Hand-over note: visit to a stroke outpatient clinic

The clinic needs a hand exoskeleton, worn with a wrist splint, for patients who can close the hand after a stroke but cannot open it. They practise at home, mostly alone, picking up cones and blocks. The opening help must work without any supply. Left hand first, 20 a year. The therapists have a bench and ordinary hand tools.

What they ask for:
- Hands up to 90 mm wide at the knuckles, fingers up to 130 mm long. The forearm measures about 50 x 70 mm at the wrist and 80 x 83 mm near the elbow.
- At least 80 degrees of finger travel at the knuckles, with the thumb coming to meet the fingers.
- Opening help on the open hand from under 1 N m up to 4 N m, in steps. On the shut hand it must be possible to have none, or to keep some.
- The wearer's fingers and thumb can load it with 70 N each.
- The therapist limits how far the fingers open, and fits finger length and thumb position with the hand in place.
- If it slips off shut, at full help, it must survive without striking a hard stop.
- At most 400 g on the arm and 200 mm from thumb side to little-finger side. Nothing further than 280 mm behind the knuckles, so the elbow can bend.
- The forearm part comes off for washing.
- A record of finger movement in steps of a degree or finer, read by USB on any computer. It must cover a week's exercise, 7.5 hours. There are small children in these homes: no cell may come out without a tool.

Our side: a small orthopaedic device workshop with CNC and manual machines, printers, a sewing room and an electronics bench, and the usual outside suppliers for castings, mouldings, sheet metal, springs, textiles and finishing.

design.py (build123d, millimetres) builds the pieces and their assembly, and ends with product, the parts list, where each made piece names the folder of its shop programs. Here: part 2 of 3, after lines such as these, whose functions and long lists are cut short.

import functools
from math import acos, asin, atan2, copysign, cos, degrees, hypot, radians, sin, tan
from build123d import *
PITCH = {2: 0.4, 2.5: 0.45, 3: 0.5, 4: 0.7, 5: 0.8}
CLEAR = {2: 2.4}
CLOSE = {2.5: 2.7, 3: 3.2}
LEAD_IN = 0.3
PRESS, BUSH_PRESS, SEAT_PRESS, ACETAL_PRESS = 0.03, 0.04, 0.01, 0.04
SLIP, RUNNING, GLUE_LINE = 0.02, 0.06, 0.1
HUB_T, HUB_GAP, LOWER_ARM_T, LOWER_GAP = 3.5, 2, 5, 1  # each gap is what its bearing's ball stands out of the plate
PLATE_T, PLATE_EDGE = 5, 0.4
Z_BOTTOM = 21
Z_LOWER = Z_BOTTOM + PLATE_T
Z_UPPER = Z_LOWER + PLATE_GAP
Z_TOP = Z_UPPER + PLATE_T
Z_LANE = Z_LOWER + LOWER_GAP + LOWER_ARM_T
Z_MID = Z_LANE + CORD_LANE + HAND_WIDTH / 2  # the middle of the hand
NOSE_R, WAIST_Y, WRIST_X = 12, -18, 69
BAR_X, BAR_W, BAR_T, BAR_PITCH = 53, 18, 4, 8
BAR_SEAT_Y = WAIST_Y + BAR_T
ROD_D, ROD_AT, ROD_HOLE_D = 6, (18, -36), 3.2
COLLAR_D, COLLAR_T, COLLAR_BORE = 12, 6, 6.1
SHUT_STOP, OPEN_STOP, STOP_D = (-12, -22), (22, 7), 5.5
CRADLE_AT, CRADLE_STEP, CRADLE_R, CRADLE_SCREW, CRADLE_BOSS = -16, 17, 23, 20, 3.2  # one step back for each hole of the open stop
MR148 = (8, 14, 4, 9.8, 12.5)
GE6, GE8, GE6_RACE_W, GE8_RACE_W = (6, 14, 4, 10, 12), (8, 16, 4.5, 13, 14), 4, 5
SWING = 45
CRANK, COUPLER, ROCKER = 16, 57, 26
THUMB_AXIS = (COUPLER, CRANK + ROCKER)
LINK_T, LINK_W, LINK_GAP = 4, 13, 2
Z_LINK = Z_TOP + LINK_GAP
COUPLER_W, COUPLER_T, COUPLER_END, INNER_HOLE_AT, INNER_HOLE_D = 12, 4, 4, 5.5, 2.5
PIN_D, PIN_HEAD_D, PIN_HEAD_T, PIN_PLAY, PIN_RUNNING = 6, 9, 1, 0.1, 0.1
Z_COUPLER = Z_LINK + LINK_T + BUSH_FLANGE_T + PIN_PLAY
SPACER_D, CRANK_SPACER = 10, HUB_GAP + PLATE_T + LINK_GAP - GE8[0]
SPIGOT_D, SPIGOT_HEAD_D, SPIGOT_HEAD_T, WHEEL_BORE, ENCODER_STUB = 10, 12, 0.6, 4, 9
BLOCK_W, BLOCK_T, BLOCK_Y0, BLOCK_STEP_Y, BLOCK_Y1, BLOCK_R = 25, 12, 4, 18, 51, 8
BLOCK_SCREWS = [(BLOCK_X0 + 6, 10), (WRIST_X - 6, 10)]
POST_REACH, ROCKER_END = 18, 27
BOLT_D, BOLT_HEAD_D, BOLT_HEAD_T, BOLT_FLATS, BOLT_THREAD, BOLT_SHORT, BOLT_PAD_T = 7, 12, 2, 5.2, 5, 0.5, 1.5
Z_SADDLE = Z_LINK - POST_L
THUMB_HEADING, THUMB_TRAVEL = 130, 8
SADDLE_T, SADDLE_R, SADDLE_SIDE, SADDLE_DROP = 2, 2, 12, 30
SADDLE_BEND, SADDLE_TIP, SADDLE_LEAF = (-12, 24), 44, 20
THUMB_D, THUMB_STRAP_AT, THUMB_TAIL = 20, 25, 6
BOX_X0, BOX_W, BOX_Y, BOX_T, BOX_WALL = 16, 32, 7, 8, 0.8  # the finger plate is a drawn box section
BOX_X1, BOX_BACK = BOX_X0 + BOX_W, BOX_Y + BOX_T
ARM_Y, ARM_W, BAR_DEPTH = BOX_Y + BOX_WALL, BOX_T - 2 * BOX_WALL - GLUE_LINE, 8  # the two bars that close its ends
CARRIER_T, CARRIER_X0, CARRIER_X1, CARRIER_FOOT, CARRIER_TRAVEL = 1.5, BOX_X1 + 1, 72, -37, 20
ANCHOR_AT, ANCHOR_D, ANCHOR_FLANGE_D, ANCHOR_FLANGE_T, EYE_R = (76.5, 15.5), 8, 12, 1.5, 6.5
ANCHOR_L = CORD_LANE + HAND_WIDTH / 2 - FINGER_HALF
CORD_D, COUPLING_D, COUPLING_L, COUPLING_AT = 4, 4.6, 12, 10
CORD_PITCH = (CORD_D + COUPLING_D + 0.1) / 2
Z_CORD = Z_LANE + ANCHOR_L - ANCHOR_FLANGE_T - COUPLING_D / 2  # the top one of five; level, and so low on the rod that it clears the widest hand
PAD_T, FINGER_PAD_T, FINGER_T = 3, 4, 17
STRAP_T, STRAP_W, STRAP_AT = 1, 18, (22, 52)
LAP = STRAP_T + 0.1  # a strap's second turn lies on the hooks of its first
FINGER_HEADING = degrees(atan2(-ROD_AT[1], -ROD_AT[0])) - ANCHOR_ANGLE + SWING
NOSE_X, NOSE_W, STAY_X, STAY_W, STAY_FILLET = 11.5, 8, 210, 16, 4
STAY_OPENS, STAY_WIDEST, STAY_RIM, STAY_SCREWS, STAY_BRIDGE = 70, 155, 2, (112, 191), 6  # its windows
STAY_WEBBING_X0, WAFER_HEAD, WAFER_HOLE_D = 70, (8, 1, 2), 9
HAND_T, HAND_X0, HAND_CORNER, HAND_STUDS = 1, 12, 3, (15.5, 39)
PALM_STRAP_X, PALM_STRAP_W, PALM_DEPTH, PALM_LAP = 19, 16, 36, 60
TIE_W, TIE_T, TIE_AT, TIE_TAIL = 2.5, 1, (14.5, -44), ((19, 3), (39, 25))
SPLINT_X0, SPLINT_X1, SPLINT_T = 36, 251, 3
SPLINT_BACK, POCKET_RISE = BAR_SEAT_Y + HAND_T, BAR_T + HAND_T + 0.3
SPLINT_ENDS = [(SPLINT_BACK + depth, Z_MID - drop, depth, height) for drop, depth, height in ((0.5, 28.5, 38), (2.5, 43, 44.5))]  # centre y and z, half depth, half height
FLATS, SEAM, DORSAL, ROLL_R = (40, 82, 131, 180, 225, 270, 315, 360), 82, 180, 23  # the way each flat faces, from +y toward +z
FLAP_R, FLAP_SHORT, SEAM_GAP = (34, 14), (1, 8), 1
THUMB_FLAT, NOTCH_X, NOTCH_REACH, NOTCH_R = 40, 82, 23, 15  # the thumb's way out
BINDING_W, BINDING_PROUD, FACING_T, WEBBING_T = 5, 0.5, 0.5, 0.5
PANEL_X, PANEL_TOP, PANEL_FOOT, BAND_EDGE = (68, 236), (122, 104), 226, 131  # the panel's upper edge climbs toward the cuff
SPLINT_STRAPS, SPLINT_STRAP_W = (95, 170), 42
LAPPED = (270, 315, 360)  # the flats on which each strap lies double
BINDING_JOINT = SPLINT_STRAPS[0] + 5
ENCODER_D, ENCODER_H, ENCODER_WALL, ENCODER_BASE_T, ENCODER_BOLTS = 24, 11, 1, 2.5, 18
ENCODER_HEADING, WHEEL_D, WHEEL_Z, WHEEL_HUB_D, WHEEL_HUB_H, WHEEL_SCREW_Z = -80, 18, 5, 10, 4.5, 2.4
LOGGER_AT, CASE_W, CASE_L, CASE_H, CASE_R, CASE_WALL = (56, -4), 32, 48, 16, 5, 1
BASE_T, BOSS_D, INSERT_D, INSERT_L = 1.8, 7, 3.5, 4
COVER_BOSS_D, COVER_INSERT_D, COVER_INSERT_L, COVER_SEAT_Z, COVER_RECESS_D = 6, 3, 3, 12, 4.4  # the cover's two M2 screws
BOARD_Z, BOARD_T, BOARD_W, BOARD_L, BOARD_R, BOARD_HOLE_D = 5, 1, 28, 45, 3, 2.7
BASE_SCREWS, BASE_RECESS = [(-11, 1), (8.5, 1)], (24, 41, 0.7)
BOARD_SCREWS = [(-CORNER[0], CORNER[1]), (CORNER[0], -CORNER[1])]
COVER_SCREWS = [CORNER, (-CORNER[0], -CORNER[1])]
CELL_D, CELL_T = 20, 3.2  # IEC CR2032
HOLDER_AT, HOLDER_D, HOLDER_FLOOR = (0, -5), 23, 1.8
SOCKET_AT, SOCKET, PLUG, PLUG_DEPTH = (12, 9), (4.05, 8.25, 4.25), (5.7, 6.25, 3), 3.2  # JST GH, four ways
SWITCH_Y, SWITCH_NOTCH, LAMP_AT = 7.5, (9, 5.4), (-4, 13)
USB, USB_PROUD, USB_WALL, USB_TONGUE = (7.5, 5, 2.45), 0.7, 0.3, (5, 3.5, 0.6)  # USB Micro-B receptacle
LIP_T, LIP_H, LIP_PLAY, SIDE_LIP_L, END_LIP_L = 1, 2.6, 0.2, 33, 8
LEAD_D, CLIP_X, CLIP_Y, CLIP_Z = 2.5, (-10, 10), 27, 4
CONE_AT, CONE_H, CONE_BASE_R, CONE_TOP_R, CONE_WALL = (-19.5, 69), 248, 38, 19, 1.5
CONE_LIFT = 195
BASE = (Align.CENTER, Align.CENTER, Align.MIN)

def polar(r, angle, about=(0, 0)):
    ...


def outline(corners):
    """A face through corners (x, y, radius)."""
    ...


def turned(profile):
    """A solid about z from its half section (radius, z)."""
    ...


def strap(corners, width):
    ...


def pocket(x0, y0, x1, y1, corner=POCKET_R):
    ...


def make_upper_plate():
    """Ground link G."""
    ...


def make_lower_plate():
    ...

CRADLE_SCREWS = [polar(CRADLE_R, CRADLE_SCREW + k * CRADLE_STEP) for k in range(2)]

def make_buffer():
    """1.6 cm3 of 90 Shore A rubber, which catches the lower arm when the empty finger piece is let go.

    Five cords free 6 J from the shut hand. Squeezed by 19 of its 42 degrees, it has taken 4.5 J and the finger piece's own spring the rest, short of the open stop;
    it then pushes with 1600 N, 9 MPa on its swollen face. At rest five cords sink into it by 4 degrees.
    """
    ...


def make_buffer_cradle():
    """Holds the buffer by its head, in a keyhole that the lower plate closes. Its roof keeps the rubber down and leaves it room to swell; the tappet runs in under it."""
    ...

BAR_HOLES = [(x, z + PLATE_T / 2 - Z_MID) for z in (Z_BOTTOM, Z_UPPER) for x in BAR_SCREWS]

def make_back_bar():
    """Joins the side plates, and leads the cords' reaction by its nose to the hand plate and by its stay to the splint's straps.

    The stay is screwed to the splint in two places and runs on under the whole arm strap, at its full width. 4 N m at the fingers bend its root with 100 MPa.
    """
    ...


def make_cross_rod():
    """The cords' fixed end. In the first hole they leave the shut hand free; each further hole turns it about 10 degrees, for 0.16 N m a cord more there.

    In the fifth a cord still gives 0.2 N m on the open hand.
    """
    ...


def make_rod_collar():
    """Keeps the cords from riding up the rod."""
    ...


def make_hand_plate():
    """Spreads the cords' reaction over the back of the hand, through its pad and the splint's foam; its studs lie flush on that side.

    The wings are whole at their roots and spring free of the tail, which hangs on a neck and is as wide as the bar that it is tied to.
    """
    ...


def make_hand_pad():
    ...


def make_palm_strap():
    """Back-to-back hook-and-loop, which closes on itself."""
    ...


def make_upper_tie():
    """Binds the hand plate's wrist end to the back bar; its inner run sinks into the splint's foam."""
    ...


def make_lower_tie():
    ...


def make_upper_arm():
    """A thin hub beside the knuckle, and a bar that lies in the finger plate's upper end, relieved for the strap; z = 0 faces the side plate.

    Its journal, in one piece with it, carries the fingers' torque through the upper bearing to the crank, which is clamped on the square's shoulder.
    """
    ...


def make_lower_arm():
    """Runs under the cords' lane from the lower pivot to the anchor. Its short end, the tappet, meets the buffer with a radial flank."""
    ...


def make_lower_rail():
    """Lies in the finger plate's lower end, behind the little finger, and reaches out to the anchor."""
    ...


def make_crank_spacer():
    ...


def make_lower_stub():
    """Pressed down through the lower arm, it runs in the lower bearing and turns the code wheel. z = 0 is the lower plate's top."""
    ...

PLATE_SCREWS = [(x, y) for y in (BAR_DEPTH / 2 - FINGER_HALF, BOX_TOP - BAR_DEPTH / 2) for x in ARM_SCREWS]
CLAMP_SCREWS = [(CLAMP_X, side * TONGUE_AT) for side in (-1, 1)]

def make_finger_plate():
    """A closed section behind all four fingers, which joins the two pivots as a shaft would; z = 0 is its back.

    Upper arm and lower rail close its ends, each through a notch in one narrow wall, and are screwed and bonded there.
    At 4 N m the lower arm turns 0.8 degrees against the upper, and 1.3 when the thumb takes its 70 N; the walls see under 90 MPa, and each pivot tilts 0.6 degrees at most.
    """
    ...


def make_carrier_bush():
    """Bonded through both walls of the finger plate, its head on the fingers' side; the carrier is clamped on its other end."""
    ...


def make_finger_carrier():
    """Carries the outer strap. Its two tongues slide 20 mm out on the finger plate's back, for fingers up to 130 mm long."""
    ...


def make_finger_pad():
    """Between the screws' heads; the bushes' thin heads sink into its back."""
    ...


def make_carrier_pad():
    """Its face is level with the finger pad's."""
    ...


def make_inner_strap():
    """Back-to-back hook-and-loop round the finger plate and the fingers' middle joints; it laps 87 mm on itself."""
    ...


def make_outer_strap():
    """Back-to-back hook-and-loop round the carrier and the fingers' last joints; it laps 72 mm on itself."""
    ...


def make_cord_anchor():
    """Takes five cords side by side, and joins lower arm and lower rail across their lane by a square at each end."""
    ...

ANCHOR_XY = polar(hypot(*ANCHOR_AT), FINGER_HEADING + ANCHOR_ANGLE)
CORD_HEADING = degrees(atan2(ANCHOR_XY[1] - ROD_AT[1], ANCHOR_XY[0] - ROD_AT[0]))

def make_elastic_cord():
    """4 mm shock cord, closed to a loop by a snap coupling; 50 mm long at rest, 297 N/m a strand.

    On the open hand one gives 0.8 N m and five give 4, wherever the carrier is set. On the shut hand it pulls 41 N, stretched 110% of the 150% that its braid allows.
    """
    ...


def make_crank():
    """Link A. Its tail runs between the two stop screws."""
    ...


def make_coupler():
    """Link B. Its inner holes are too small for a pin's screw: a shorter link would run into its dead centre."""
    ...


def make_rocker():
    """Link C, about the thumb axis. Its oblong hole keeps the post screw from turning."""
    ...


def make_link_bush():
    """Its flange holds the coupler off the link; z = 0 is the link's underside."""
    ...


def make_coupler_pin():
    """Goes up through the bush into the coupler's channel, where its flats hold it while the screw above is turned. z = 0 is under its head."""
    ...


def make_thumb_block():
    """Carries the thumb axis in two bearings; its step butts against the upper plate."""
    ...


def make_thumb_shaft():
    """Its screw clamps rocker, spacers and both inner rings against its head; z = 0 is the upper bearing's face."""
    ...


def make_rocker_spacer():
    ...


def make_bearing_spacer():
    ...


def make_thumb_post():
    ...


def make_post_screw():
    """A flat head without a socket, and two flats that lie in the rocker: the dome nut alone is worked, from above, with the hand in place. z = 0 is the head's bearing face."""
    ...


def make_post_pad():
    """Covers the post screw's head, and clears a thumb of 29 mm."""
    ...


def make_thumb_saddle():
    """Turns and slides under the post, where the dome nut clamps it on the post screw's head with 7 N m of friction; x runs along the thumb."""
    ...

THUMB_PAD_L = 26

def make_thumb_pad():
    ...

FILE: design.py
def thumb_strap_corners():
    """Twice round the saddle's leaf and the thumb."""
    back, front, half = -SADDLE_SIDE - SADDLE_T, PAD_T + THUMB_D - SADDLE_SIDE, SADDLE_LEAF / 2
    first, second = ([(back - out, -half - out, STRAP_T + out), (front + out, -half - out, half + out - 1), (front + out, half + out, half + out - 1)] for out in (0, LAP))
    return [(back, half - 2, 0), *first, (back - LAP, half, STRAP_T), *second, (back - THUMB_TAIL, half + LAP, 0)]


def make_thumb_strap():
    """Back-to-back hook-and-loop; its second turn laps 80 mm on the first, and ends in a pull tab."""
    return strap(thumb_strap_corners(), STRAP_W)


# ---------------------------------------------------------------- wrist splint
def oval(x):
    """The splint's centre y and z, half depth and half height at x."""
    share = (x - SPLINT_X0) / (SPLINT_X1 - SPLINT_X0)
    return [a + (b - a) * share for a, b in zip(*SPLINT_ENDS)]


def splint_flat(angle, grow=0, raised=0, lap=0):
    """The plane of one flat, grow outside the shell; the dorsal one is raised further over the stay, and three by a strap's lap."""
    c, s = polar(1, angle)
    ends = []
    for x in (SPLINT_X0, SPLINT_X1):
        y, z, depth, height = oval(x)
        reach = y * c + z * s + hypot((depth - ROLL_R) * c, (height - ROLL_R) * s) + ROLL_R
        ends.append(Vector(x, reach * c, reach * s))
    way = (ends[1] - ends[0]).normalized()
    normal = way.cross(Vector(0, s, -c))
    return Plane(ends[0], way, normal).offset(grow + raised * (angle == DORSAL) + lap * (angle in LAPPED))


@functools.cache
def forearm(grow, raised, lap):
    """All that lies inside the splint's outer face, grown all round."""
    with BuildPart(mode=Mode.PRIVATE) as arm:
        with Locations((SPLINT_X0 - 2, *SPLINT_ENDS[1][:2])):
            Box(SPLINT_X1 - SPLINT_X0 + 4, 140, 140, align=(Align.MIN, Align.CENTER, Align.CENTER))
        for angle in FLATS:
            split(bisect_by=splint_flat(angle, grow, raised, lap), keep=Keep.BOTTOM)
        fillet([e for e in arm.edges() if e.length > 100], ROLL_R + grow)
    return arm.part


def splint_layer(inner, outer, region, raised=0, lap=0):
    with BuildPart(mode=Mode.PRIVATE) as layer:
        add(forearm(outer, raised, lap))
        add(forearm(inner, raised, lap), mode=Mode.SUBTRACT)
        add(region, mode=Mode.INTERSECT)
    return layer.part


def slab(x0, x1):
    with BuildPart(mode=Mode.PRIVATE) as room:
        with Locations(((x0 + x1) / 2, *SPLINT_ENDS[1][:2])):
            Box(x1 - x0, 150, 150)
    return room.part


def wrapped(angle, point, height):
    """Where the cloth's normal comes to that height over one flat; the point lies along the arm, and round it from that flat's middle toward the palm."""
    flat, k = splint_flat(angle), FLATS.index(angle)
    beside = FLATS[k - 1], FLATS[(k + 1) % len(FLATS)]
    ends = [flat.to_local_coords(flat.offset(-ROLL_R).intersect(splint_flat(a, -ROLL_R)).intersect(Plane.YZ.offset(point.X))) for a in beside]
    level = min(abs(point.Y), (ends[0].Y - ends[1].Y) / 2)
    lean = min((abs(point.Y) - level) / ROLL_R, radians((angle - beside[0]) % 360 if point.Y > 0 else beside[1] - angle))
    across = level + (ROLL_R + height) * tan(lean) + (abs(point.Y) - level - ROLL_R * lean) / cos(lean)
    return flat.from_local_coords(((ends[0].X + ends[1].X) / 2, (ends[0].Y + ends[1].Y) / 2 + copysign(across, point.Y), height))


def cloth_cut(angle, corners):
    """An opening that is cut square through the wrapped cloth."""
    edges = outline(corners).wire().order_edges()
    return Solid.make_loft([Wire([Edge.make_spline([wrapped(angle, e @ (k / 8), height) for k in range(9)], parameters=list(range(9))) for e in edges])
                            for height in (-20, 3)], ruled=True)


@functools.cache
def cloth_room(inset):
    """The room that the cloth fills: two flaps with round corners meet along the thumb side, and the palm's is notched for the thumb."""
    gap, front, end = SEAM_GAP + inset, SPLINT_X0 - 9, SPLINT_X1 - inset
    dorsal, palmar = ([(front, side * gap, 0), (end - short, side * gap, radius - inset), (end + 1.5, side * 45, 0), (end + 12, side * 45, 0)]
                      for side, radius, short in zip((-1, 1), FLAP_R, FLAP_SHORT))
    notch = [(front, -32, 0), (NOTCH_X + inset, -32, 0), (NOTCH_X + inset, NOTCH_REACH + inset, NOTCH_R + inset), (front, NOTCH_REACH + inset, 0)]
    start, stop = (wrapped(SEAM, Vector(x, 0), 0) for x in (SPLINT_X0, SPLINT_X1))
    with BuildPart(mode=Mode.PRIVATE) as room:
        add(slab(SPLINT_X0 + inset, SPLINT_X1 - inset))
        add(cloth_cut(SEAM, dorsal + palmar[::-1]), mode=Mode.SUBTRACT)
        add(cloth_cut(THUMB_FLAT, notch).split(Plane(start, z_dir=splint_flat(SEAM).z_dir.cross(stop - start))), mode=Mode.SUBTRACT)
    return room.part


def sector(x0, x1, first, last):
    """The room between two angles round the forearm."""
    y, z = oval((x0 + x1) / 2)[:2]
    with BuildPart(mode=Mode.PRIVATE) as room:
        with BuildSketch(Plane.YZ.offset(x0)):
            Polygon((y, z), *[polar(80, first + (last - first) * k / 6, (y, z)) for k in range(7)], align=None)
        extrude(amount=x1 - x0)
    return room.part


def panel_room(x0, x1, last):
    """The room from the panel's slanting upper edge round to the angle last."""
    middle = sum(PANEL_X) / 2
    y, z, _, height = oval(middle)
    front, rear = (Vector(x - middle, *polar(height, angle)) for x, angle in zip(PANEL_X, PANEL_TOP))
    with BuildPart(mode=Mode.PRIVATE) as room:
        add(sector(x0, x1, SEAM, last))
        split(bisect_by=Plane((middle, y, z), z_dir=rear.cross(front)))
    return room.part


def make_splint_shell(outer=0):
    """Cloth-faced foam. The stay screws' heads lie 2 mm deep in its two holes."""
    with BuildPart() as shell:
        add(splint_layer(-SPLINT_T, outer, cloth_room(BINDING_W)))
        with BuildSketch(Plane.XZ.offset(-SPLINT_BACK)):
            with Locations(*[(x, Z_MID) for x in STAY_SCREWS]):
                Circle(WAFER_HOLE_D / 2)
        extrude(amount=2 * SPLINT_T, both=True, mode=Mode.SUBTRACT)
    return shell.part


def make_stay_webbing():
    """Sewn to the shell all round, and screwed to the stay: it takes the frame's pull along the arm, 90 N at most, and keeps it from slewing."""
    with BuildPart() as strip:
        extrude(pocket(STAY_WEBBING_X0, -STAY_W / 2, STAY_X, STAY_W / 2), HAND_T)
        with Locations(*[(x, 0) for x in STAY_SCREWS]):
            Hole(CLOSE[3] / 2)
    return strip.part


def splint_binding(x0, x1, outer):
    """The two lengths meet under the wrist strap."""
    with BuildPart() as binding:
        add(splint_layer(-SPLINT_T - BINDING_PROUD, outer, cloth_room(0)))
        add(cloth_room(BINDING_W), mode=Mode.SUBTRACT)
        add(slab(x0, x1), mode=Mode.INTERSECT)
    return binding.part


def make_hand_binding(outer=BINDING_PROUD):
    return splint_binding(SPLINT_X0 - 1, BINDING_JOINT, outer)


def make_cuff_binding(outer=BINDING_PROUD):
    return splint_binding(BINDING_JOINT, SPLINT_X1 + 1, outer)


def make_splint_panel(outer=FACING_T):
    """Sewn on along both sides, as a pocket for the stay: with its two screws out, the splint slides off to be washed or changed."""
    return splint_layer(0, outer, panel_room(*PANEL_X, PANEL_FOOT), POCKET_RISE)


def splint_strap(x, outer):
    """Back-to-back hook-and-loop, from the little finger's side once round the arm, and 60 mm on over itself to the palm side."""
    with BuildPart() as band:
        for arc, lap in (((LAPPED[0], DORSAL + 360), 0), ((DORSAL, LAPPED[-1]), LAP)):
            add(splint_layer(FACING_T, outer, sector(x, x + SPLINT_STRAP_W, *arc), POCKET_RISE, lap))
    return band.part


def make_splint_wrist_strap(outer=FACING_T + STRAP_T):
    return splint_strap(SPLINT_STRAPS[0], outer)


def make_splint_arm_strap(outer=FACING_T + STRAP_T):
    x, flat = SPLINT_STRAPS[1], splint_flat(LAPPED[-1], outer, lap=LAP)
    z = oval(x + SPLINT_STRAP_W / 2)[1]
    root, end = (flat.to_local_coords(Axis((at, 0, z), (0, 1, 0)).intersect(flat)) for at in (x, x + SPLINT_STRAP_W))
    tail = [(0, -3, 0), (end.X - root.X, -3, 0), (end.X - root.X, 6, 20), (19, 37, 20), (4, 51, 4), (-23, 55, 1), (-15, 33, 20), (0, 8, 20)]
    with BuildPart() as band:
        add(splint_strap(x, outer))
        with BuildSketch(flat):
            with Locations((root.X, root.Y)):
                add(outline([(along, -up, radius) for along, up, radius in tail]))
        extrude(amount=FACING_T - outer)
    return band.part


def webbing(x0, x1, facing, edges, outer):
    """A strip on the panel, seen from the way that it faces; edges are its lower and upper edge at x0, then at x1."""
    with BuildPart() as room:
        with BuildSketch(Plane((0, *oval(x1)[:2]), (1, 0, 0), (0, *polar(1, facing)))):
            Polygon((x0, edges[0]), (x1, edges[2]), (x1, edges[3]), (x0, edges[1]), align=None)
        extrude(amount=60)
    return splint_layer(FACING_T, outer, room.part, POCKET_RISE)


BETWEEN_STRAPS = (SPLINT_STRAPS[0] + SPLINT_STRAP_W, SPLINT_STRAPS[1])


def make_splint_tab(outer=FACING_T + WEBBING_T):
    """A slanting pull tab between the two straps."""
    return webbing(*BETWEEN_STRAPS, 170, (-4, 8, 4, 15), outer)


def make_wrist_tab(outer=FACING_T + WEBBING_T):
    """Its fellow, between the back bar and the wrist strap."""
    return webbing(PANEL_X[0] + 2, SPLINT_STRAPS[0], 135, (-8, 3, 1, 11), outer)


def make_splint_band(outer=FACING_T + WEBBING_T):
    """Covers the panel's upper seam between the two straps."""
    return splint_layer(FACING_T, outer, panel_room(*BETWEEN_STRAPS, BAND_EDGE), POCKET_RISE)


# ---------------------------------------------------------------- encoder and logger
def keyed_plug(length, wider=0):
    """The section that plug and sockets share, with its key, from x = 0 along +x."""
    with BuildPart(mode=Mode.PRIVATE) as plug:
        with BuildSketch(Plane.YZ):
            Rectangle(PLUG[1] + wider, PLUG[2])
            with Locations((1.5, PLUG[2] / 2)):
                Rectangle(1, 0.6)
        extrude(amount=length)
    return plug.part


def make_plug():
    with BuildPart() as plug:
        add(keyed_plug(PLUG[0], PRESS))
    return plug.part


def make_logger_socket():
    with BuildPart() as socket:
        Box(*SOCKET, align=BASE)
        with Locations((SOCKET[0] / 2 - PLUG_DEPTH, 0, SOCKET[2] / 2)):
            add(keyed_plug(PLUG_DEPTH), mode=Mode.SUBTRACT)
    return socket.part


USB_AT = (0, USB[1] / 2 - BOARD_L / 2 - USB_PROUD)


def make_usb_socket():
    """USB Micro-B: a shell of 6.9 x 1.85 inside, its lower corners keyed, round a tongue. Its mouth faces -y."""
    def section(inset):
        half, top, key = USB[0] / 2 - inset, USB[2] - inset, 0.9 - inset / 2
        return outline([(key - half, inset, 0), (half - key, inset, 0), (half, inset + key, 0), (half, top, 0.2), (-half, top, 0.2), (-half, inset + key, 0)])

    with BuildPart() as socket:
        for inset, depth, mode in ((0, USB[1], Mode.ADD), (USB_WALL, USB_TONGUE[1], Mode.SUBTRACT)):
            with BuildSketch(Plane.XZ.offset(USB[1] / 2)):
                add(section(inset))
            extrude(amount=-depth, mode=mode)
        with Locations((0, USB_TONGUE[1] / 2 - USB[1] / 2 + 0.5, USB[2] - 0.9)):
            Box(*USB_TONGUE)
    return socket.part


ENCODER_MOUTH = ENCODER_D / 2 + 3.5


def make_encoder_base():
    """The sensor board with its reflective read head and keyed socket; z points away from the plate."""
    with BuildPart() as base:
        Cylinder(ENCODER_D / 2 - ENCODER_WALL, ENCODER_BASE_T, align=BASE)
        with Locations((ENCODER_MOUTH, 0, 0)):
            Box(6, *SOCKET[1:], align=(Align.MAX, Align.CENTER, Align.MIN))
        with Locations((ENCODER_MOUTH - PLUG_DEPTH, 0, SOCKET[2] / 2)):
            add(keyed_plug(PLUG_DEPTH), mode=Mode.SUBTRACT)
        with Locations((-7, 0, ENCODER_BASE_T)):
            Box(3, 4, 1.2, align=BASE)
        Hole(GE6[3] / 2 - 0.5)
        with Locations((0, ENCODER_BOLTS / 2), (0, -ENCODER_BOLTS / 2)):
            Hole(CLEAR[2] / 2)
    return base.part


def make_code_wheel():
    with BuildPart() as wheel:
        Cylinder(WHEEL_D / 2, 0.4, align=BASE)
        Cylinder(WHEEL_HUB_D / 2, WHEEL_HUB_H, align=BASE)
        Hole(WHEEL_BORE / 2 + 0.01)
        with BuildSketch(Plane.YZ):
            with Locations((0, WHEEL_SCREW_Z)):
                Circle(3 / 2)
        extrude(amount=-WHEEL_HUB_D / 2, mode=Mode.SUBTRACT)
    return wheel.part


def make_encoder_cover():
    with BuildPart() as cover:
        Cylinder(ENCODER_D / 2, ENCODER_H, align=BASE)
        fillet(cover.edges().sort_by(Axis.Z)[-1], 1.2)
        Cylinder(ENCODER_D / 2 - ENCODER_WALL, ENCODER_H - ENCODER_WALL, align=BASE, mode=Mode.SUBTRACT)
        Box(ENCODER_D, SOCKET[1] + 0.2, SOCKET[2] + 0.1, align=(Align.MIN, Align.CENTER, Align.MIN), mode=Mode.SUBTRACT)
    return cover.part


def make_logger_base():
    """Carries the board on four bosses, two for its own screws and two for the cover's. Lips locate the cover and stiffen the floor; two clips outside grip the encoder's lead."""
    inset = CASE_WALL + LIP_PLAY
    with BuildPart() as base:
        with BuildSketch():
            RectangleRounded(CASE_W, CASE_L, CASE_R)
        extrude(amount=BASE_T)
        with BuildSketch(Plane.XY.offset(BASE_T)):
            RectangleRounded(*BASE_RECESS[:2], BOARD_R)
            with Locations(*BASE_SCREWS):
                Circle(BOSS_D / 2 + 0.5, mode=Mode.SUBTRACT)
        extrude(amount=-BASE_RECESS[2], mode=Mode.SUBTRACT)
        with BuildSketch(Plane.XY.offset(BASE_T)):
            for side in (-1, 1):
                with Locations((side * (CASE_W / 2 - inset - LIP_T / 2), 0)):
                    Rectangle(LIP_T, SIDE_LIP_L)
                with Locations((0, side * (CASE_L / 2 - inset - LIP_T / 2))):
                    Rectangle(END_LIP_L, LIP_T)
        extrude(amount=LIP_H)
        for places, across in ((BOARD_SCREWS, BOSS_D), (COVER_SCREWS, COVER_BOSS_D)):
            with Locations(*places):
                Cylinder(across / 2, BOARD_Z, align=BASE)
        for x in CLIP_X:
            with Locations((x, CLIP_Y + 2.7, 0)):
                Box(4, 7, BASE_T, align=(Align.CENTER, Align.MAX, Align.MIN))
            with BuildSketch(Plane.YZ.offset(x)):
                with Locations((CLIP_Y, 0)):
                    Rectangle(5.4, CLIP_Z + 2.2, align=(Align.CENTER, Align.MIN))
                with Locations((CLIP_Y, CLIP_Z)):
                    Circle((LEAD_D - 0.2) / 2, mode=Mode.SUBTRACT)
                    Rectangle(LEAD_D - 0.8, 3, align=(Align.CENTER, Align.MIN), mode=Mode.SUBTRACT)
            extrude(amount=2, both=True)
        with Locations(*BOARD_SCREWS):
            Hole(INSERT_D / 2)
        with Locations(*COVER_SCREWS):
            Hole(COVER_INSERT_D / 2)
        with Locations(*[(x, y, BASE_T) for x, y in BASE_SCREWS]):
            CounterSinkHole(CLOSE[2.5] / 2, SUNK_HEAD[2.5][0] / 2, counter_sink_angle=90)
    return base.part


BOARD_TOP = BOARD_Z + BOARD_T


def make_logger_cover():
    """Keeps the coin cells from children: it comes off only with a hex key, for their weekly change. Its two screws draw a pillar each onto the board.

    It has a hole for the lamp, and notches for the USB socket, the encoder's plug and the switch's slider, which stands 2 mm proud.
    """
    with BuildPart() as cover:
        with BuildSketch(Plane.XY.offset(BASE_T)):
            RectangleRounded(CASE_W, CASE_L, CASE_R)
        extrude(amount=CASE_H - BASE_T)
        fillet(cover.faces().sort_by(Axis.Z)[-1].edges(), 1.2)
        with BuildSketch(Plane.XY.offset(BASE_T)):
            RectangleRounded(CASE_W - 2 * CASE_WALL, CASE_L - 2 * CASE_WALL, CASE_R - CASE_WALL)
        extrude(amount=CASE_H - BASE_T - CASE_WALL, mode=Mode.SUBTRACT)
        for across, foot in ((CLEAR[2], BOARD_TOP), (COVER_RECESS_D, COVER_SEAT_Z - CASE_WALL)):
            with Locations(*[(x, y, foot) for x, y in COVER_SCREWS]):
                Cylinder(across / 2 + CASE_WALL, CASE_H - foot, align=BASE)
        with Locations(*[(x, y, CASE_H) for x, y in COVER_SCREWS]):
            CounterBoreHole(CLEAR[2] / 2, COVER_RECESS_D / 2, CASE_H - COVER_SEAT_Z)
        with Locations((USB_AT[0], -CASE_L / 2, 0)):
            Box(USB[0] + 0.8, 2 * CASE_WALL + 0.2, BOARD_TOP + USB[2] + 0.4, align=BASE, mode=Mode.SUBTRACT)
        with Locations((CASE_W / 2, SOCKET_AT[1], 0)):
            Box(2 * CASE_WALL + 0.2, SOCKET[1] + 0.6, BOARD_TOP + SOCKET[2] + 0.3, align=BASE, mode=Mode.SUBTRACT)
        with Locations((-CASE_W / 2, SWITCH_Y, 0)):
            Box(2 * CASE_WALL + 0.2, SWITCH_NOTCH[0], BOARD_TOP + SWITCH_NOTCH[1], align=BASE, mode=Mode.SUBTRACT)
        with Locations(LAMP_AT):
            Hole(1.25)
    return cover.part


def make_logger_board():
    with BuildPart() as board:
        with BuildSketch():
            RectangleRounded(BOARD_W, BOARD_L, BOARD_R)
            with Locations(*BOARD_SCREWS):
                Circle(BOARD_HOLE_D / 2, mode=Mode.SUBTRACT)
            with Locations(*COVER_SCREWS):
                Circle(CLEAR[2] / 2, mode=Mode.SUBTRACT)
        extrude(amount=BOARD_T)
    return board.part


def make_cell_holder():
    """A cup for two stacked cells, with two notches for the fingertips."""
    with BuildPart() as holder:
        Cylinder(HOLDER_D / 2, HOLDER_FLOOR + 2 * CELL_T, align=BASE)
        with Locations((0, 0, HOLDER_FLOOR)):
            Cylinder(CELL_D / 2 + 0.05, 2 * CELL_T, align=BASE, mode=Mode.SUBTRACT)
            Box(HOLDER_D, 9, 2 * CELL_T, align=BASE, mode=Mode.SUBTRACT)
    return holder.part


def make_coin_cell():
    with BuildPart() as cell:
        Cylinder(CELL_D / 2, CELL_T, align=BASE)
        chamfer(cell.edges().sort_by(Axis.Z)[0], 0.4)
    return cell.part


def make_cone():
    with BuildPart() as cone:
        Cone(CONE_BASE_R, CONE_TOP_R, CONE_H, align=BASE)
        fillet(cone.edges().sort_by(Axis.Z)[-1], 4)
        Cone(CONE_BASE_R - CONE_WALL, CONE_TOP_R - CONE_WALL, CONE_H - 4, align=BASE, mode=Mode.SUBTRACT)
        Hole(CONE_TOP_R - 5)
    return cone.part


# ---------------------------------------------------------------- standard parts
BUTTON_HEAD = {2.5: (4.7, 1.4, 1.5), 3: (5.7, 1.65, 2)}  # ISO 7380: across, high, key
CAP_HEAD = {2: (3.8, 2, 1.5), 3: (5.5, 3, 2.5)}  # ISO 4762
SUNK_HEAD = {2.5: (5.6, 1.5), 3: (6.7, 2), 4: (9, 2.5)}  # ISO 10642: across, key
END_WASHER, CLAMP_WASHER, POST_WASHER = (3.2, 9, 0.8), (3.2, 7, 0.5), (5.3, 10, 1)  # ISO 7093 M3, ISO 7089 M3 and M5: bore, outside, thick
THIN_NUT_T = 1.5


def socket_screw(d, length, head, key, socket_depth):
    """A shank to -z under a head given as a half section."""
    tip = 0.12 * d
    with BuildPart() as screw:
        add(turned([(0, -length), (d / 2 - tip, -length), (d / 2, tip - length), *head, (0, head[-1][1])]))
        with BuildSketch(Plane.XY.offset(head[-1][1])):
            RegularPolygon(key / 2, 6, major_radius=False)
        extrude(amount=-socket_depth, mode=Mode.SUBTRACT)
    return screw.part


def make_button_screw(d, length):
    across, high, key = BUTTON_HEAD[d]
    r = across / 2
    return socket_screw(d, length, [(d / 2, 0), (r, 0), (r, 0.15 * high), (0.91 * r, 0.4 * high), (0.7 * r, 0.75 * high), (0.42 * r, high)], key, 0.6 * high)


def make_cap_screw(d, length):
    across, high, key = CAP_HEAD[d]
    r = across / 2
    return socket_screw(d, length, [(d / 2, 0), (r, 0), (r, 0.9 * high), (r - 0.08 * high, high)], key, 0.55 * high)


def make_sunk_screw(d, length):
    across, key = SUNK_HEAD[d]
    return socket_screw(d, length, [(d / 2, (d - across) / 2), (across / 2, 0)], key, 0.44 * d)


def make_wafer_screw(d, length):
    across, high, key = WAFER_HEAD
    r = across / 2
    return socket_screw(d, length, [(d / 2, 0), (r, 0), (r, 0.4 * high), (r - high, high)], key, 1.5 * high)


def make_set_screw():
    return socket_screw(3, 3, [(1.5, 0)], 1.5, 1.2)


def hexagon(across, high):
    with BuildPart(mode=Mode.PRIVATE) as nut:
        with BuildSketch():
            RegularPolygon(across / 2, 6, major_radius=False)
        extrude(amount=high)
        add(turned([(0, 0), (across / 2, 0), (0.58 * across, 0.06 * across), (0.58 * across, high - 0.06 * across), (across / 2, high), (0, high)]), mode=Mode.INTERSECT)
    return nut.part


def make_nut(d, across, high):
    with BuildPart() as nut:
        add(hexagon(across, high))
        Hole(d / 2)
    return nut.part


def make_pin(d, length):
    """A clinch stud, whose head is flush in the sheet."""
    return turned([(0, 0), (d / 2, 0), (d / 2, length - LEAD_IN), (d / 2 - LEAD_IN, length), (0, length)])


def make_dome_nut():
    with BuildPart() as nut:
        add(hexagon(8, 4))
        with BuildSketch(Plane.XZ):
            with BuildLine():
                Polyline((0, 10), (0, 4), (3.8, 4), (3.8, 6.2))
                RadiusArc((3.8, 6.2), (0, 10), -3.8)
            make_face()
        revolve(axis=Axis.Z)
        Cylinder(2.5, 6, align=BASE, mode=Mode.SUBTRACT)
    return nut.part


def ring(bore, outside, z0, z1):
    return turned([(bore / 2, z0), (outside / 2, z0), (outside / 2, z1), (bore / 2, z1)])


def make_washer(bore, outside, thickness):
    return ring(bore, outside, 0, thickness)


def make_insert():
    return ring(2.5, INSERT_D, -INSERT_L, 0)


def make_cover_insert():
    return ring(2, COVER_INSERT_D, -COVER_INSERT_L, 0)


def make_inner_ring(bearing):
    return ring(bearing[0], bearing[3], 0, bearing[2])


def make_outer_ring(bearing):
    """With its balls and both shields."""
    _, outside, width, inner, shoulder = bearing
    a, b, c = inner / 2 + 0.05, shoulder / 2 - 0.05, outside / 2
    return turned([(a, 0.3), (b, 0.3), (b, 0), (c, 0), (c, width), (b, width), (b, width - 0.3), (a, width - 0.3)])


def ball_slice(across, width):
    with BuildPart(mode=Mode.PRIVATE) as ball:
        Sphere(across / 2)
        Box(across, across, width, mode=Mode.INTERSECT)
    return ball.part


def make_ball_ring(bearing):
    """A spherical bearing's inner ring, about its centre."""
    with BuildPart() as ball:
        add(ball_slice(bearing[3], bearing[0]))
        Hole(bearing[0] / 2)
    return ball.part


def make_race(bearing, width):
    """A spherical bearing's outer ring. The two run dry, and together drag with about 3% of the cords' torque on the open hand."""
    with BuildPart() as race:
        Cylinder(bearing[1] / 2, width)
        add(ball_slice(bearing[3] + RUNNING, bearing[0]), mode=Mode.SUBTRACT)
    return race.part


if __name__ == "__main__":
    down, along = Rot(180, 0, 0), Location(Plane.YZ)
    fingers = Rot(0, 0, FINGER_HEADING)
    finger_plate = fingers * Pos(0, BOX_BACK, Z_MID) * Rot(90, 0, 0)
    anchor = fingers * Pos(*ANCHOR_AT, Z_LANE)
    post_at = (THUMB_AXIS[0], THUMB_AXIS[1] + POST_REACH)
    saddle = Pos(*post_at, Z_SADDLE) * Rot(0, 0, THUMB_HEADING)
    z_thumb, z_block = SADDLE_LEAF / 2 - SADDLE_DROP, Z_TOP - BLOCK_T
    bar, hand = (Pos(0, BAR_SEAT_Y, Z_MID) * Rot(turn, 0, 0) for turn in (90, -90))
    cradle, post_screw = Pos(0, 0, Z_LOWER) * Rot(0, 0, CRADLE_AT), Pos(*post_at, Z_SADDLE - SADDLE_T)
    collar = Pos(*ROD_AT, Z_CORD + COUPLING_D / 2) * Rot(0, 0, -20)
    encoder = Pos(0, 0, Z_BOTTOM) * Rot(0, 0, ENCODER_HEADING) * down
    logger = Pos(*LOGGER_AT, Z_BOTTOM) * down
    plugs = [encoder * Pos(ENCODER_MOUTH - PLUG_DEPTH, 0, SOCKET[2] / 2),
             logger * Pos(SOCKET_AT[0] + SOCKET[0] / 2 - PLUG_DEPTH, SOCKET_AT[1], BOARD_TOP + SOCKET[2] / 2)]

    lower_pivot, upper_pivot = Pos(0, 0, Z_LOWER + LOWER_GAP - GE6[0] / 2), Pos(0, 0, Z_UPPER - HUB_GAP + GE8[0] / 2)
    large_bearings = [Pos(*THUMB_AXIS, Z_TOP - MR148[2]), Pos(*THUMB_AXIS, z_block)]
    pins = [(0, CRANK), (COUPLER, CRANK)]
    cord_z = [Z_CORD - CORD_PITCH, Z_CORD]

    cord, bush, pin, plug, cell = make_elastic_cord(), make_link_bush(), make_coupler_pin(), make_plug(), make_coin_cell()
    inner_ring, outer_ring, thin_nut, insert = make_inner_ring(MR148), make_outer_ring(MR148), make_nut(3, 5.5, THIN_NUT_T), make_insert()
    end_washer, carrier_bush = make_washer(*END_WASHER), make_carrier_bush()
    journal_ends = [Pos(0, 0, Z_LINK + LINK_T), Pos(*THUMB_AXIS, z_block) * down, anchor * Pos(0, 0, -LOWER_ARM_T) * down, anchor * Pos(0, 0, ANCHOR_L + BAR_DEPTH)]
    clamps = [finger_plate * Pos(*at, -CARRIER_T) * down for at in CLAMP_SCREWS]
    m3x8, set_screw = make_button_screw(3, 8), make_set_screw()

    assembly = Compound(children=[
        Pos(0, 0, Z_BOTTOM) * make_lower_plate(),  # Lower plate-1
        Pos(0, 0, Z_UPPER) * make_upper_plate(),  # Upper plate-1
        bar * make_back_bar(),  # Back bar-1
        *[bar * Pos(x, y, BAR_T) * make_button_screw(2.5, 10) for x, y in BAR_HOLES],  # Bar screw
        Pos(*ROD_AT, Z_LOWER) * make_cross_rod(),  # Cross rod-1
        *[place * make_button_screw(3, 10) for place in (Pos(*ROD_AT, Z_BOTTOM) * down, Pos(*ROD_AT, Z_TOP))],  # Rod screw
        collar * make_rod_collar(),  # Rod collar-1
        collar * Pos(ROD_D / 2 + 3, 0, COLLAR_T / 2) * Rot(0, 90, 0) * set_screw,  # Set screw-1
        *[Pos(*at, Z_TOP) * thin_nut for at in (SHUT_STOP, OPEN_STOP)],  # Stop nut
        *[Pos(*at, Z_TOP + THIN_NUT_T) * make_cap_screw(3, 6) for at in (SHUT_STOP, OPEN_STOP)],  # Stop screw
        cradle * make_buffer_cradle(),  # Buffer cradle-1
        *[cradle * Pos(*at, -PLATE_T) * down * make_button_screw(3, 10) for at in CRADLE_SCREWS],  # Buffer screw
        cradle * make_buffer(),  # Buffer-1
        lower_pivot * make_race(GE6, GE6_RACE_W),  # Small outer ring-1
        lower_pivot * make_ball_ring(GE6),  # Small inner ring-1
        upper_pivot * make_race(GE8, GE8_RACE_W),  # Upper race-1
        upper_pivot * make_ball_ring(GE8),  # Upper ball-1
        *[place * outer_ring for place in large_bearings],  # Large outer ring
        *[place * inner_ring for place in large_bearings],  # Large inner ring
        hand * make_hand_plate(),  # Hand plate-1
        *[bar * Pos(x, 0, -HAND_T) * make_pin(2.5, 8) for x in HAND_STUDS],  # Hand plate stud
        *[bar * Pos(x, 0, BAR_T) * make_nut(2.5, 5, 2) for x in HAND_STUDS],  # Hand plate nut
        hand * make_hand_pad(),  # Hand pad-1
        hand * Pos(PALM_STRAP_X, 0, 0) * along * make_palm_strap(),  # Palm strap-1
        Pos(BAR_X, WAIST_Y, Z_MID + TIE_AT[0]) * make_upper_tie(),  # Upper tie-1
        Pos(BAR_X, WAIST_Y, Z_MID + TIE_AT[1]) * make_lower_tie(),  # Lower tie-1
        fingers * Pos(0, 0, Z_LOWER + LOWER_GAP) * make_lower_arm(),  # Lower arm-1
        fingers * Pos(0, 0, Z_UPPER - HUB_GAP) * make_upper_arm(),  # Upper arm-1
        Pos(0, 0, Z_LOWER) * make_lower_stub(),  # Lower stub-1
        anchor * make_cord_anchor(),  # Cord anchor-1
        fingers * Pos(0, 0, Z_LANE + ANCHOR_L) * make_lower_rail(),  # Lower rail-1
        finger_plate * make_finger_plate(),  # Finger plate-1
        *[finger_plate * Pos(*at) * carrier_bush for at in CLAMP_SCREWS],  # Carrier bush
        *[finger_plate * Pos(*at, BOX_T) * m3x8 for at in PLATE_SCREWS],  # Plate screw
        finger_plate * Pos(0, 0, BOX_T) * make_finger_pad(),  # Finger pad-1
        finger_plate * Pos(0, 0, -CARRIER_T) * make_finger_carrier(),  # Finger carrier-1
        *[place * make_washer(*CLAMP_WASHER) for place in clamps],  # Carrier washer
        *[place * Pos(0, 0, CLAMP_WASHER[2]) * make_button_screw(3, 6) for place in clamps],  # Carrier screw
        finger_plate * make_carrier_pad(),  # Carrier pad-1
        fingers * Pos(STRAP_AT[0], 0, Z_MID) * along * make_inner_strap(),  # Inner strap-1
        fingers * Pos(STRAP_AT[1], 0, Z_MID) * along * make_outer_strap(),  # Outer strap-1
        *[Pos(*ROD_AT, z) * Rot(0, 0, CORD_HEADING) * Rot(180 * k, 0, 0) * cord for k, z in enumerate(cord_z)],  # Elastic cord
        Pos(0, 0, Z_LINK) * make_crank(),  # Crank-1
        Pos(0, 0, Z_LINK - CRANK_SPACER) * make_crank_spacer(),  # Crank spacer-1
        *[place * end_washer for place in journal_ends],  # End washer
        *[place * Pos(0, 0, END_WASHER[2]) * m3x8 for place in journal_ends],  # End screw
        Pos(*pins[0], Z_COUPLER) * make_coupler(),  # Coupler-1
        *[Pos(*at, Z_LINK) * bush for at in pins],  # Link bush
        *[Pos(*at, Z_LINK - PIN_PLAY) * pin for at in pins],  # Coupler pin
        *[Pos(*at, Z_COUPLER + COUPLER_T) * m3x8 for at in pins],  # Coupler screw
        Pos(*THUMB_AXIS, Z_LINK) * make_rocker(),  # Rocker-1
        Pos(0, 0, z_block) * make_thumb_block(),  # Thumb block-1
        *[Pos(*at, z_block) * down * make_sunk_screw(4, 12) for at in BLOCK_SCREWS],  # Block screw
        Pos(*THUMB_AXIS, Z_TOP) * make_thumb_shaft(),  # Thumb shaft-1
        Pos(*THUMB_AXIS, Z_TOP) * make_rocker_spacer(),  # Rocker spacer-1
        Pos(*THUMB_AXIS, z_block + MR148[2]) * make_bearing_spacer(),  # Bearing spacer-1
        saddle * make_thumb_post(),  # Thumb post-1
        saddle * make_thumb_saddle(),  # Thumb saddle-1
        Pos(*post_at, Z_LINK + LINK_T) * make_washer(*POST_WASHER),  # Post washer-1
        post_screw * make_post_screw(),  # Post screw-1
        post_screw * Pos(0, 0, -BOLT_HEAD_T) * down * make_post_pad(),  # Post pad-1
        Pos(*post_at, Z_LINK + LINK_T + POST_WASHER[2]) * make_dome_nut(),  # Dome nut-1
        saddle * Pos(SADDLE_TIP - THUMB_PAD_L / 2, -SADDLE_SIDE, z_thumb) * Rot(-90, 0, 0) * make_thumb_pad(),  # Thumb pad-1
        saddle * Pos(THUMB_STRAP_AT, 0, z_thumb) * along * make_thumb_strap(),  # Thumb strap-1
        encoder * make_encoder_base(),  # Encoder base-1
        *[encoder * Pos(0, side * ENCODER_BOLTS / 2, ENCODER_BASE_T) * make_cap_screw(2, 6) for side in (-1, 1)],  # Encoder screw
        encoder * Pos(0, 0, WHEEL_Z) * make_code_wheel(),  # Code wheel-1
        encoder * Pos(-WHEEL_BORE / 2 - 3, 0, WHEEL_Z + WHEEL_SCREW_Z) * Rot(0, -90, 0) * set_screw,  # Set screw-2
        encoder * make_encoder_cover(),  # Encoder cover-1
        logger * make_logger_base(),  # Logger base-1
        *[logger * Pos(*at, BASE_T) * make_sunk_screw(2.5, 6) for at in BASE_SCREWS],  # Base screw
        *[logger * Pos(*at, BOARD_Z) * insert for at in BOARD_SCREWS],  # Insert
        *[logger * Pos(*at, BOARD_Z) * make_cover_insert() for at in COVER_SCREWS],  # Cover insert
        logger * Pos(0, 0, BOARD_Z) * make_logger_board(),  # Logger board-1
        *[logger * Pos(*at, BOARD_TOP) * make_button_screw(2.5, 5) for at in BOARD_SCREWS],  # Board screw
        logger * Pos(*SOCKET_AT, BOARD_TOP) * make_logger_socket(),  # Logger socket-1
        logger * Pos(*USB_AT, BOARD_TOP) * make_usb_socket(),  # USB socket-1
        logger * Pos(*HOLDER_AT, BOARD_TOP) * make_cell_holder(),  # Cell holder-1
        *[logger * Pos(*HOLDER_AT, BOARD_TOP + HOLDER_FLOOR + k * CELL_T) * cell for k in range(2)],  # Coin cell
        logger * make_logger_cover(),  # Logger cover-1
        *[logger * Pos(*at, COVER_SEAT_Z) * make_cap_screw(2, 10) for at in COVER_SCREWS],  # Cover screw
        *[place * plug for place in plugs],  # Plug
        make_splint_shell(),  # Splint shell-1
        hand * make_stay_webbing(),  # Stay webbing-1
        *[hand * Pos(x, 0, HAND_T) * make_wafer_screw(3, 5) for x in STAY_SCREWS],  # Stay screw
        make_hand_binding(),  # Hand binding-1
        make_cuff_binding(),  # Cuff binding-1
        make_splint_panel(),  # Splint panel-1
        make_splint_wrist_strap(),  # Splint wrist strap-1
        make_splint_arm_strap(),  # Splint arm strap-1
        make_splint_tab(),  # Splint tab-1
        make_wrist_tab(),  # Wrist tab-1
        make_splint_band(),  # Splint band-1
        Pos(*CONE_AT) * make_cone(),  # Cone-1
    ])

    def made(name, material, finish, **more):
        return name, {"folder": name.lower().replace(" ", "_"), "material": material, "finish": finish, **more}

    def stainless(name, bought):
        return name, {"bought": bought, "finish": "stainless steel"}

    def unit(name, bought, material, finish, grams, **more):
        return name, {"bought": bought, "material": material, "finish": finish, "grams": grams, **more}

    def copies(name, *numbers):
        return [f"{name}-{n}" for n in numbers or (1,)]

    def put(names, way, travel=20):
        return {"put": [names] if isinstance(names, str) else names, "from": list(way), "travel": travel}

    def bearing(size, n, way):
        return put([f"{size} outer ring-{n}", f"{size} inner ring-{n}"], way)

    def lead(x, y, z, *way):
        return ["frame", [x, y, z], list(way)]

    UP, DOWN, BACK, PALM = (0, 0, 1), (0, 0, -1), (0, -1, 0), (0, 1, 0)
    finger_way, finger_back, finger_palm = ((*polar(1, FINGER_HEADING + turn), 0) for turn in (0, 90, -90))
    thumb_way, thumb_side = ((*polar(1, THUMB_HEADING + turn), 0) for turn in (0, 90))
    encoder_way, cord_way = ((*polar(1, heading), 0) for heading in (ENCODER_HEADING, CORD_HEADING))
    lead_from, lead_to = ((place * Pos(PLUG[0], 0, 0)).position for place in plugs)
    lead_y, lead_z = LOGGER_AT[1] - CLIP_Y, Z_BOTTOM - CLIP_Z
    LARGE_BEARING, SMALL_BEARING = "ball bearing MR148-2Z, 8 x 14 x 4", "spherical plain bearing GE6-C, PTFE lined, 6 x 14 x 6, 9 kN static"
    UPPER_BEARING = "polymer spherical plain bearing, series E, 8 x 16 x 8, 1.3 kN static"

    product = {
        "name": "HandSOME I hand exoskeleton",
        "yearly": 20,
        "pieces": dict([
            *[made(name, "aluminium 6061-T6", "aluminium") for name in ("Lower plate", "Upper plate", "Rod collar", "Coupler", "Rocker", "Thumb post")],
            *[made(name, "aluminium 7075-T6", "aluminium") for name in (
                "Back bar", "Cross rod", "Lower arm", "Lower rail", "Upper arm", "Cord anchor", "Crank", "Thumb shaft", "Crank spacer", "Rocker spacer", "Bearing spacer",
                "Lower stub", "Carrier bush", "Post screw", "Buffer cradle")],
            made("Coupler pin", "aluminium 7075-T6", "#55585c anodised aluminium"),
            *[made(name, "acetal (POM)", "white plastic") for name in ("Thumb block", "Link bush")],
            made("Hand plate", "aluminium 5052-H32", "aluminium"),
            made("Finger carrier", "aluminium 7075-T6", "#1e1e20 anodised aluminium"),
            made("Finger plate", "aluminium 6061-T6", "#1e1e20 anodised aluminium"),
            made("Buffer", "rubber NBR", "black rubber"),
            made("Thumb saddle", "aluminium 5052-H32", "#1e1e20 anodised aluminium"),
            *[made(name, "foam", "black foam") for name in ("Hand pad", "Finger pad", "Carrier pad", "Thumb pad", "Post pad")],
            *[made(name, "fabric", "black fabric") for name in ("Palm strap", "Inner strap", "Outer strap", "Thumb strap", "Stay webbing")],
            *[made(name, "PA12", "black plastic") for name in ("Logger base", "Logger cover")],
            made("Splint shell", "foam", "#a39cb0 fabric"),
            *[made(name, "foam", "black fabric") for name in ("Hand binding", "Cuff binding")],
            made("Splint panel", "fabric", "black fabric"),
            *[made(name, "fabric", "#2b2e38 fabric") for name in ("Splint wrist strap", "Splint arm strap", "Splint tab", "Wrist tab", "Splint band")],
            made("Logger board", "FR4", "green"),
            ("Bar screw", {"bought": "ISO7380 M2.5x10 class 10.9", "finish": "zinc steel"}),  # they take the buffer's blow
            stainless("Board screw", "ISO7380 M2.5x5"), stainless("Cover screw", "ISO4762 M2x10"),
            stainless("Rod screw", "ISO7380 M3x10"), stainless("Plate screw", "ISO7380 M3x8"),
            stainless("Carrier screw", "ISO7380 M3x6"), stainless("Carrier washer", "ISO7089 M3"), stainless("Buffer screw", "ISO7380 M3x10"),
            stainless("Hand plate stud", "STUD M2.5x8"), stainless("Hand plate nut", "ISO4032 M2.5"),
            stainless("End screw", "ISO7380 M3x8"), stainless("Coupler screw", "ISO7380 M3x8"),
            stainless("Block screw", "ISO10642 M4x12"), stainless("Base screw", "ISO10642 M2.5x6"),
            stainless("Stop screw", "ISO4762 M3x6"), stainless("Encoder screw", "ISO4762 M2x6"), stainless("Set screw", "ISO4026 M3x3"),
            stainless("Stop nut", "ISO4035 M3"), stainless("Dome nut", "DIN1587 M5"), stainless("Post washer", "ISO7089 M5"),
            unit("End washer", "large washer ISO 7093, 3.2 x 9 x 0.8", "stainless steel 304", "stainless steel", 0.35),
            unit("Stay screw", "wafer head socket screw M3x5, head 8 x 1", "stainless steel 304", "stainless steel", 0.6, threads=[
                {"male": True, "d": 3, "pitch": PITCH[3], "from": [0, 0, 0], "to": [0, 0, -5]}]),
            ("Insert", {"bought": "INSERT M2.5x4"}), ("Cover insert", {"bought": "INSERT M2x3"}),
            unit("Small outer ring", SMALL_BEARING, "bearing steel 100Cr6", "steel", 2.3),
            unit("Small inner ring", SMALL_BEARING, "bearing steel 100Cr6", "steel", 1.7),
            unit("Upper race", UPPER_BEARING, "PA6-GF30", "black plastic", 0.65),
            unit("Upper ball", UPPER_BEARING, "acetal (POM)", "white plastic", 0.65),
            unit("Large outer ring", LARGE_BEARING, "bearing steel 100Cr6", "steel", 1.4),
            unit("Large inner ring", LARGE_BEARING, "bearing steel 100Cr6", "steel", 0.7),
            unit("Elastic cord", "elastic shock cord loop with a snap coupling, 4 mm, 150% elongation, 50 mm free length, 594 N/m", "rubber", "black fabric", 1.5),
            unit("Upper tie", "cable tie 2.5 mm, trimmed", "PA6", "white plastic", 0.2, flexible=True),
            unit("Lower tie", "cable tie 2.5 mm", "PA6", "white plastic", 0.3, flexible=True),
            unit("Encoder base", "optical kit encoder 3.3 V 20 mA, 360 lines: sensor base", "PC", "black plastic", 2.5),
            unit("Code wheel", "optical kit encoder, 360 lines: code wheel, 4 mm bore", "aluminium 6061-T6", "aluminium", 0.9, threads=[
                {"male": False, "d": 3, "pitch": PITCH[3], "from": [-WHEEL_HUB_D / 2, 0, WHEEL_SCREW_Z], "to": [-WHEEL_BORE / 2, 0, WHEEL_SCREW_Z]}]),
            unit("Encoder cover", "optical kit encoder: push-on cover", "PC", "black plastic", 1.3),
            unit("Logger socket", "JST GH socket SM04B-GHS-TB, four ways", "PA6", "white plastic", 0.2),
            unit("USB socket", "USB Micro-B receptacle with through-hole legs", "stainless steel 304", "stainless steel", 0.2),
            unit("Plug", "JST GH plug GHR-04V-S, four ways", "PA6", "white plastic", 0.1),
            unit("Cell holder", "coin cell holder for 2 x CR2032", "PA6", "black plastic", 1.8),
            unit("Coin cell", "CR2032 coin cell 3 V 225 mAh", "stainless steel 304", "stainless steel", 3),
            unit("Cone", "therapy stacking cone", "PP", "#1d3c96 plastic", 50, prop=True),
        ]),
        "bodies": {
            "frame": ["Lower plate-1"],
            "fingers": ["Upper arm-1", "Lower arm-1", "Lower stub-1", "Small inner ring-1", "Upper ball-1", "Code wheel-1", "Set screw-2", "Crank-1",
                        "Crank spacer-1", *copies("End washer", 1, 3, 4), *copies("End screw", 1, 3, 4), "Link bush-1", "Cord anchor-1", "Lower rail-1", "Finger plate-1",
                        *copies("Carrier bush", 1, 2), *copies("Plate screw", 1, 2, 3, 4), "Finger pad-1", "Inner strap-1", *copies("Carrier washer", 1, 2),
                        *copies("Carrier screw", 1, 2)],
            "carrier": ["Finger carrier-1", "Carrier pad-1", "Outer strap-1"],
            "coupler": ["Coupler-1", *copies("Coupler pin", 1, 2), *copies("Coupler screw", 1, 2)],
            "thumb": ["Rocker-1", "Link bush-2", "Thumb shaft-1", *copies("Large inner ring", 1, 2), "Rocker spacer-1", "Bearing spacer-1", "End washer-2", "End screw-2",
                      "Thumb post-1", "Post washer-1", "Post screw-1", "Post pad-1", "Dome nut-1"],
            "saddle": ["Thumb saddle-1", "Thumb pad-1", "Thumb strap-1"],
            "cone": ["Cone-1"],
        },
        # The screws of the frame, the pivots and the coupler go in with medium thread locker; those of the settings stay dry.
        "joins": [
            ["Small outer ring-1", "Lower plate-1", "press"], ["Upper race-1", "Upper plate-1", "press"],
            *[[name, "Thumb block-1", "press"] for name in copies("Large outer ring", 1, 2)],
            ["Small inner ring-1", "Lower stub-1", "press"],  # a light fit, m6, against the stub's shoulder
            ["Lower stub-1", "Lower arm-1", "press"], ["Thumb shaft-1", "Rocker-1", "press"],
            ["Link bush-1", "Crank-1", "press"], ["Link bush-2", "Rocker-1", "press"], ["Encoder cover-1", "Encoder base-1", "press"],
            ["Plug-1", "Encoder base-1", "press"], ["Plug-2", "Logger socket-1", "press"],  # each plug has a latch
            *[[name, "Logger base-1", "press"] for name in copies("Insert", 1, 2) + copies("Cover insert", 1, 2)],  # knurled, and melted in
            *[[name, "Logger board-1", "solder"] for name in ("Logger socket-1", "USB socket-1", "Cell holder-1")],
            *[[name, "Finger plate-1", "glue"] for name in ("Upper arm-1", "Lower rail-1", *copies("Carrier bush", 1, 2))],  # structural epoxy
            *[[name, "Hand plate-1", "press"] for name in copies("Hand plate stud", 1, 2)],
            ["Finger pad-1", "Finger plate-1", "glue"], ["Carrier pad-1", "Finger carrier-1", "glue"], ["Thumb pad-1", "Thumb saddle-1", "glue"], ["Hand pad-1", "Hand plate-1", "glue"],
            ["Post pad-1", "Post screw-1", "glue"],
            ["Upper tie-1", "Back bar-1", "tie"], ["Lower tie-1", "Back bar-1", "tie"],
            # Each strap is a closed loop that carries its load by its own lap; a patch of glue or a seam only keeps it in its place.
            ["Inner strap-1", "Upper arm-1", "glue"], ["Outer strap-1", "Finger carrier-1", "glue"], ["Thumb strap-1", "Thumb saddle-1", "glue"], ["Palm strap-1", "Hand plate-1", "glue"],
            *[[name, "Splint shell-1", "sew"] for name in ("Hand binding-1", "Cuff binding-1", "Stay webbing-1", "Splint panel-1")],
            *[[name, "Splint panel-1", "sew"] for name in ("Splint wrist strap-1", "Splint arm strap-1", "Splint tab-1", "Wrist tab-1", "Splint band-1")],
        ],
        "joints": [
            {"name": "fingers", "type": "hinge", "on": "frame", "moves": "fingers", "at": [0, 0, Z_MID], "axis": UP, "range": [-SWING, SWING], "holds_by": "hand"},
            {"name": "crank pin", "type": "hinge", "on": "fingers", "moves": "coupler", "at": [*pins[0], Z_LINK], "axis": UP},
            {"name": "thumb", "type": "hinge", "on": "frame", "moves": "thumb", "at": [*THUMB_AXIS, Z_TOP], "axis": UP},
            {"name": "finger length", "type": "slide", "on": "fingers", "moves": "carrier", "at": list(clamps[0].position), "axis": finger_way,
             "range": [0, CARRIER_TRAVEL], "holds_by": ["Carrier screw-1", "Finger carrier-1"]},
            {"name": "thumb setting", "type": "turn-slide", "on": "thumb", "moves": "saddle", "at": [*post_at, Z_SADDLE], "axis": thumb_way, "about": UP,
             "range": {"slide": [0, THUMB_TRAVEL], "turn": [-25, 25]}, "holds_by": ["Thumb post-1", "Thumb saddle-1"]},
            {"name": "cone", "type": "slide", "on": "frame", "moves": "cone", "at": [*CONE_AT, 0], "axis": UP, "range": [0, CONE_LIFT], "loose": True, "after": {"fingers": 25}},
        ],
        "loops": [{"between": ["coupler", "thumb"], "at": [*pins[1], Z_LINK], "axis": UP}],
        "stops": [{"joint": "fingers", "at": -SWING, "between": ["Crank-1", "Stop screw-1"]},
                  {"joint": "fingers", "at": SWING, "between": ["Lower arm-1", "Buffer-1"]},
                  *[{"joint": "finger length", "at": at, "between": ["Finger carrier-1", "Carrier screw-1"]} for at in (0, CARRIER_TRAVEL)],
                  *[{"joint": "thumb setting.slide", "at": at, "between": ["Thumb saddle-1", "Post screw-1"]} for at in (0, THUMB_TRAVEL)]],
        "springs": [{"copy": f"Elastic cord-{k + 1}", "from": ["frame", [*ROD_AT, z]], "to": ["fingers", [*ANCHOR_XY, z]]} for k, z in enumerate(cord_z)],
        # The cords are the only drive; the electrics only record.
        # 6 V: two CR2032 cells, through a 50 mA resettable fuse and a reverse-polarity diode to the regulator, which holds until they are down to 1.9 V each; 3.5 mA in the mean.
        # 3.3 V, always on: regulator: the clock, 2 microamperes; a capacitor keeps its time while the cells are changed.
        # 3.3 V, after the slide switch: microcontroller, memory and lamp, 2.5 mA; a transistor feeds the encoder, 20 mA, for 5 microseconds in every 100.
        # USB socket, open through the cover: D+ and D- pass a surge guard to the microcontroller, and a divider tells it of the bus's 5 V. To any computer the logger is
        # a drive with one table of each day's movements, and writing to it sets the clock.
        # Knuckle encoder: 3.3 V, ground, A and B in the one four-core lead, to the microcontroller's inputs; it is followed to 2500 degrees a second.
        "cables": [{"d": LEAD_D, "finish": "black rubber", "through": [
            lead(*lead_from, *encoder_way), lead(LOGGER_AT[0] + CLIP_X[0] - 3, lead_y, lead_z, 1, 0, 0), lead(LOGGER_AT[0] + CLIP_X[1] + 3, lead_y, lead_z, 1, 0, 0),
            lead(lead_to.X + 3, lead_y, lead_z, 1, 0, 0), lead(lead_to.X + 12, (lead_y + lead_to.Y) / 2, (lead_z + lead_to.Z) / 2, 0, 1, -0.25),
            lead(lead_to.X + 3, lead_to.Y, lead_to.Z, -1, 0, 0), lead(*lead_to, -1, 0, 0)]}],
        "order": [
            {"put": ["Lower plate-1"]}, bearing("Small", 1, UP),
            {"group": "buffer", "steps": [{"put": ["Buffer cradle-1"]}, put("Buffer-1", DOWN)]}, put("@buffer", UP), put(copies("Buffer screw", 1, 2), DOWN),
            {"group": "lower arm", "steps": [{"put": ["Lower arm-1"]}, put("Lower stub-1", UP, 25)]},
            {"group": "rail", "steps": [
                {"put": ["Lower rail-1"]}, put("Cord anchor-1", DOWN), put("End washer-4", UP), put("End screw-4", UP),
                put("@lower arm", DOWN), put("End washer-3", DOWN), put("End screw-3", DOWN)]},
            {"group": "carrier", "steps": [{"put": ["Finger carrier-1"]}, put("Carrier pad-1", finger_palm), {"put": ["Outer strap-1"], "in_place": "wound"}]},
            {"group": "fingers", "steps": [
                {"put": ["Finger plate-1"]}, put(copies("Carrier bush", 1, 2), finger_palm), put("@rail", DOWN), put("Upper arm-1", UP),
                put(copies("Plate screw", 1, 2, 3, 4), finger_palm),
                put("Finger pad-1", finger_palm), put("@carrier", finger_way, 60), put(copies("Carrier washer", 1, 2), finger_back), put(copies("Carrier screw", 1, 2), finger_back),
                {"put": ["Inner strap-1"], "in_place": "wound"}]},
            put("@fingers", UP, 40),
            {"group": "hand plate", "steps": [{"put": ["Hand plate-1"]}, put(copies("Hand plate stud", 1, 2), PALM), put("Hand pad-1", PALM)]},
            {"group": "bar", "steps": [
                {"put": ["Back bar-1"]}, put("@hand plate", PALM), put(copies("Hand plate nut", 1, 2), BACK), {"put": ["Upper tie-1", "Lower tie-1"], "in_place": "tied"}]},
            put("@bar", (1, 0, 0), 80), put(copies("Bar screw", 1, 2), BACK),
            put("Cross rod-1", UP), put("Rod screw-1", DOWN), put("Rod collar-1", UP, 110), put("Set screw-1", (*polar(1, -20), 0)),
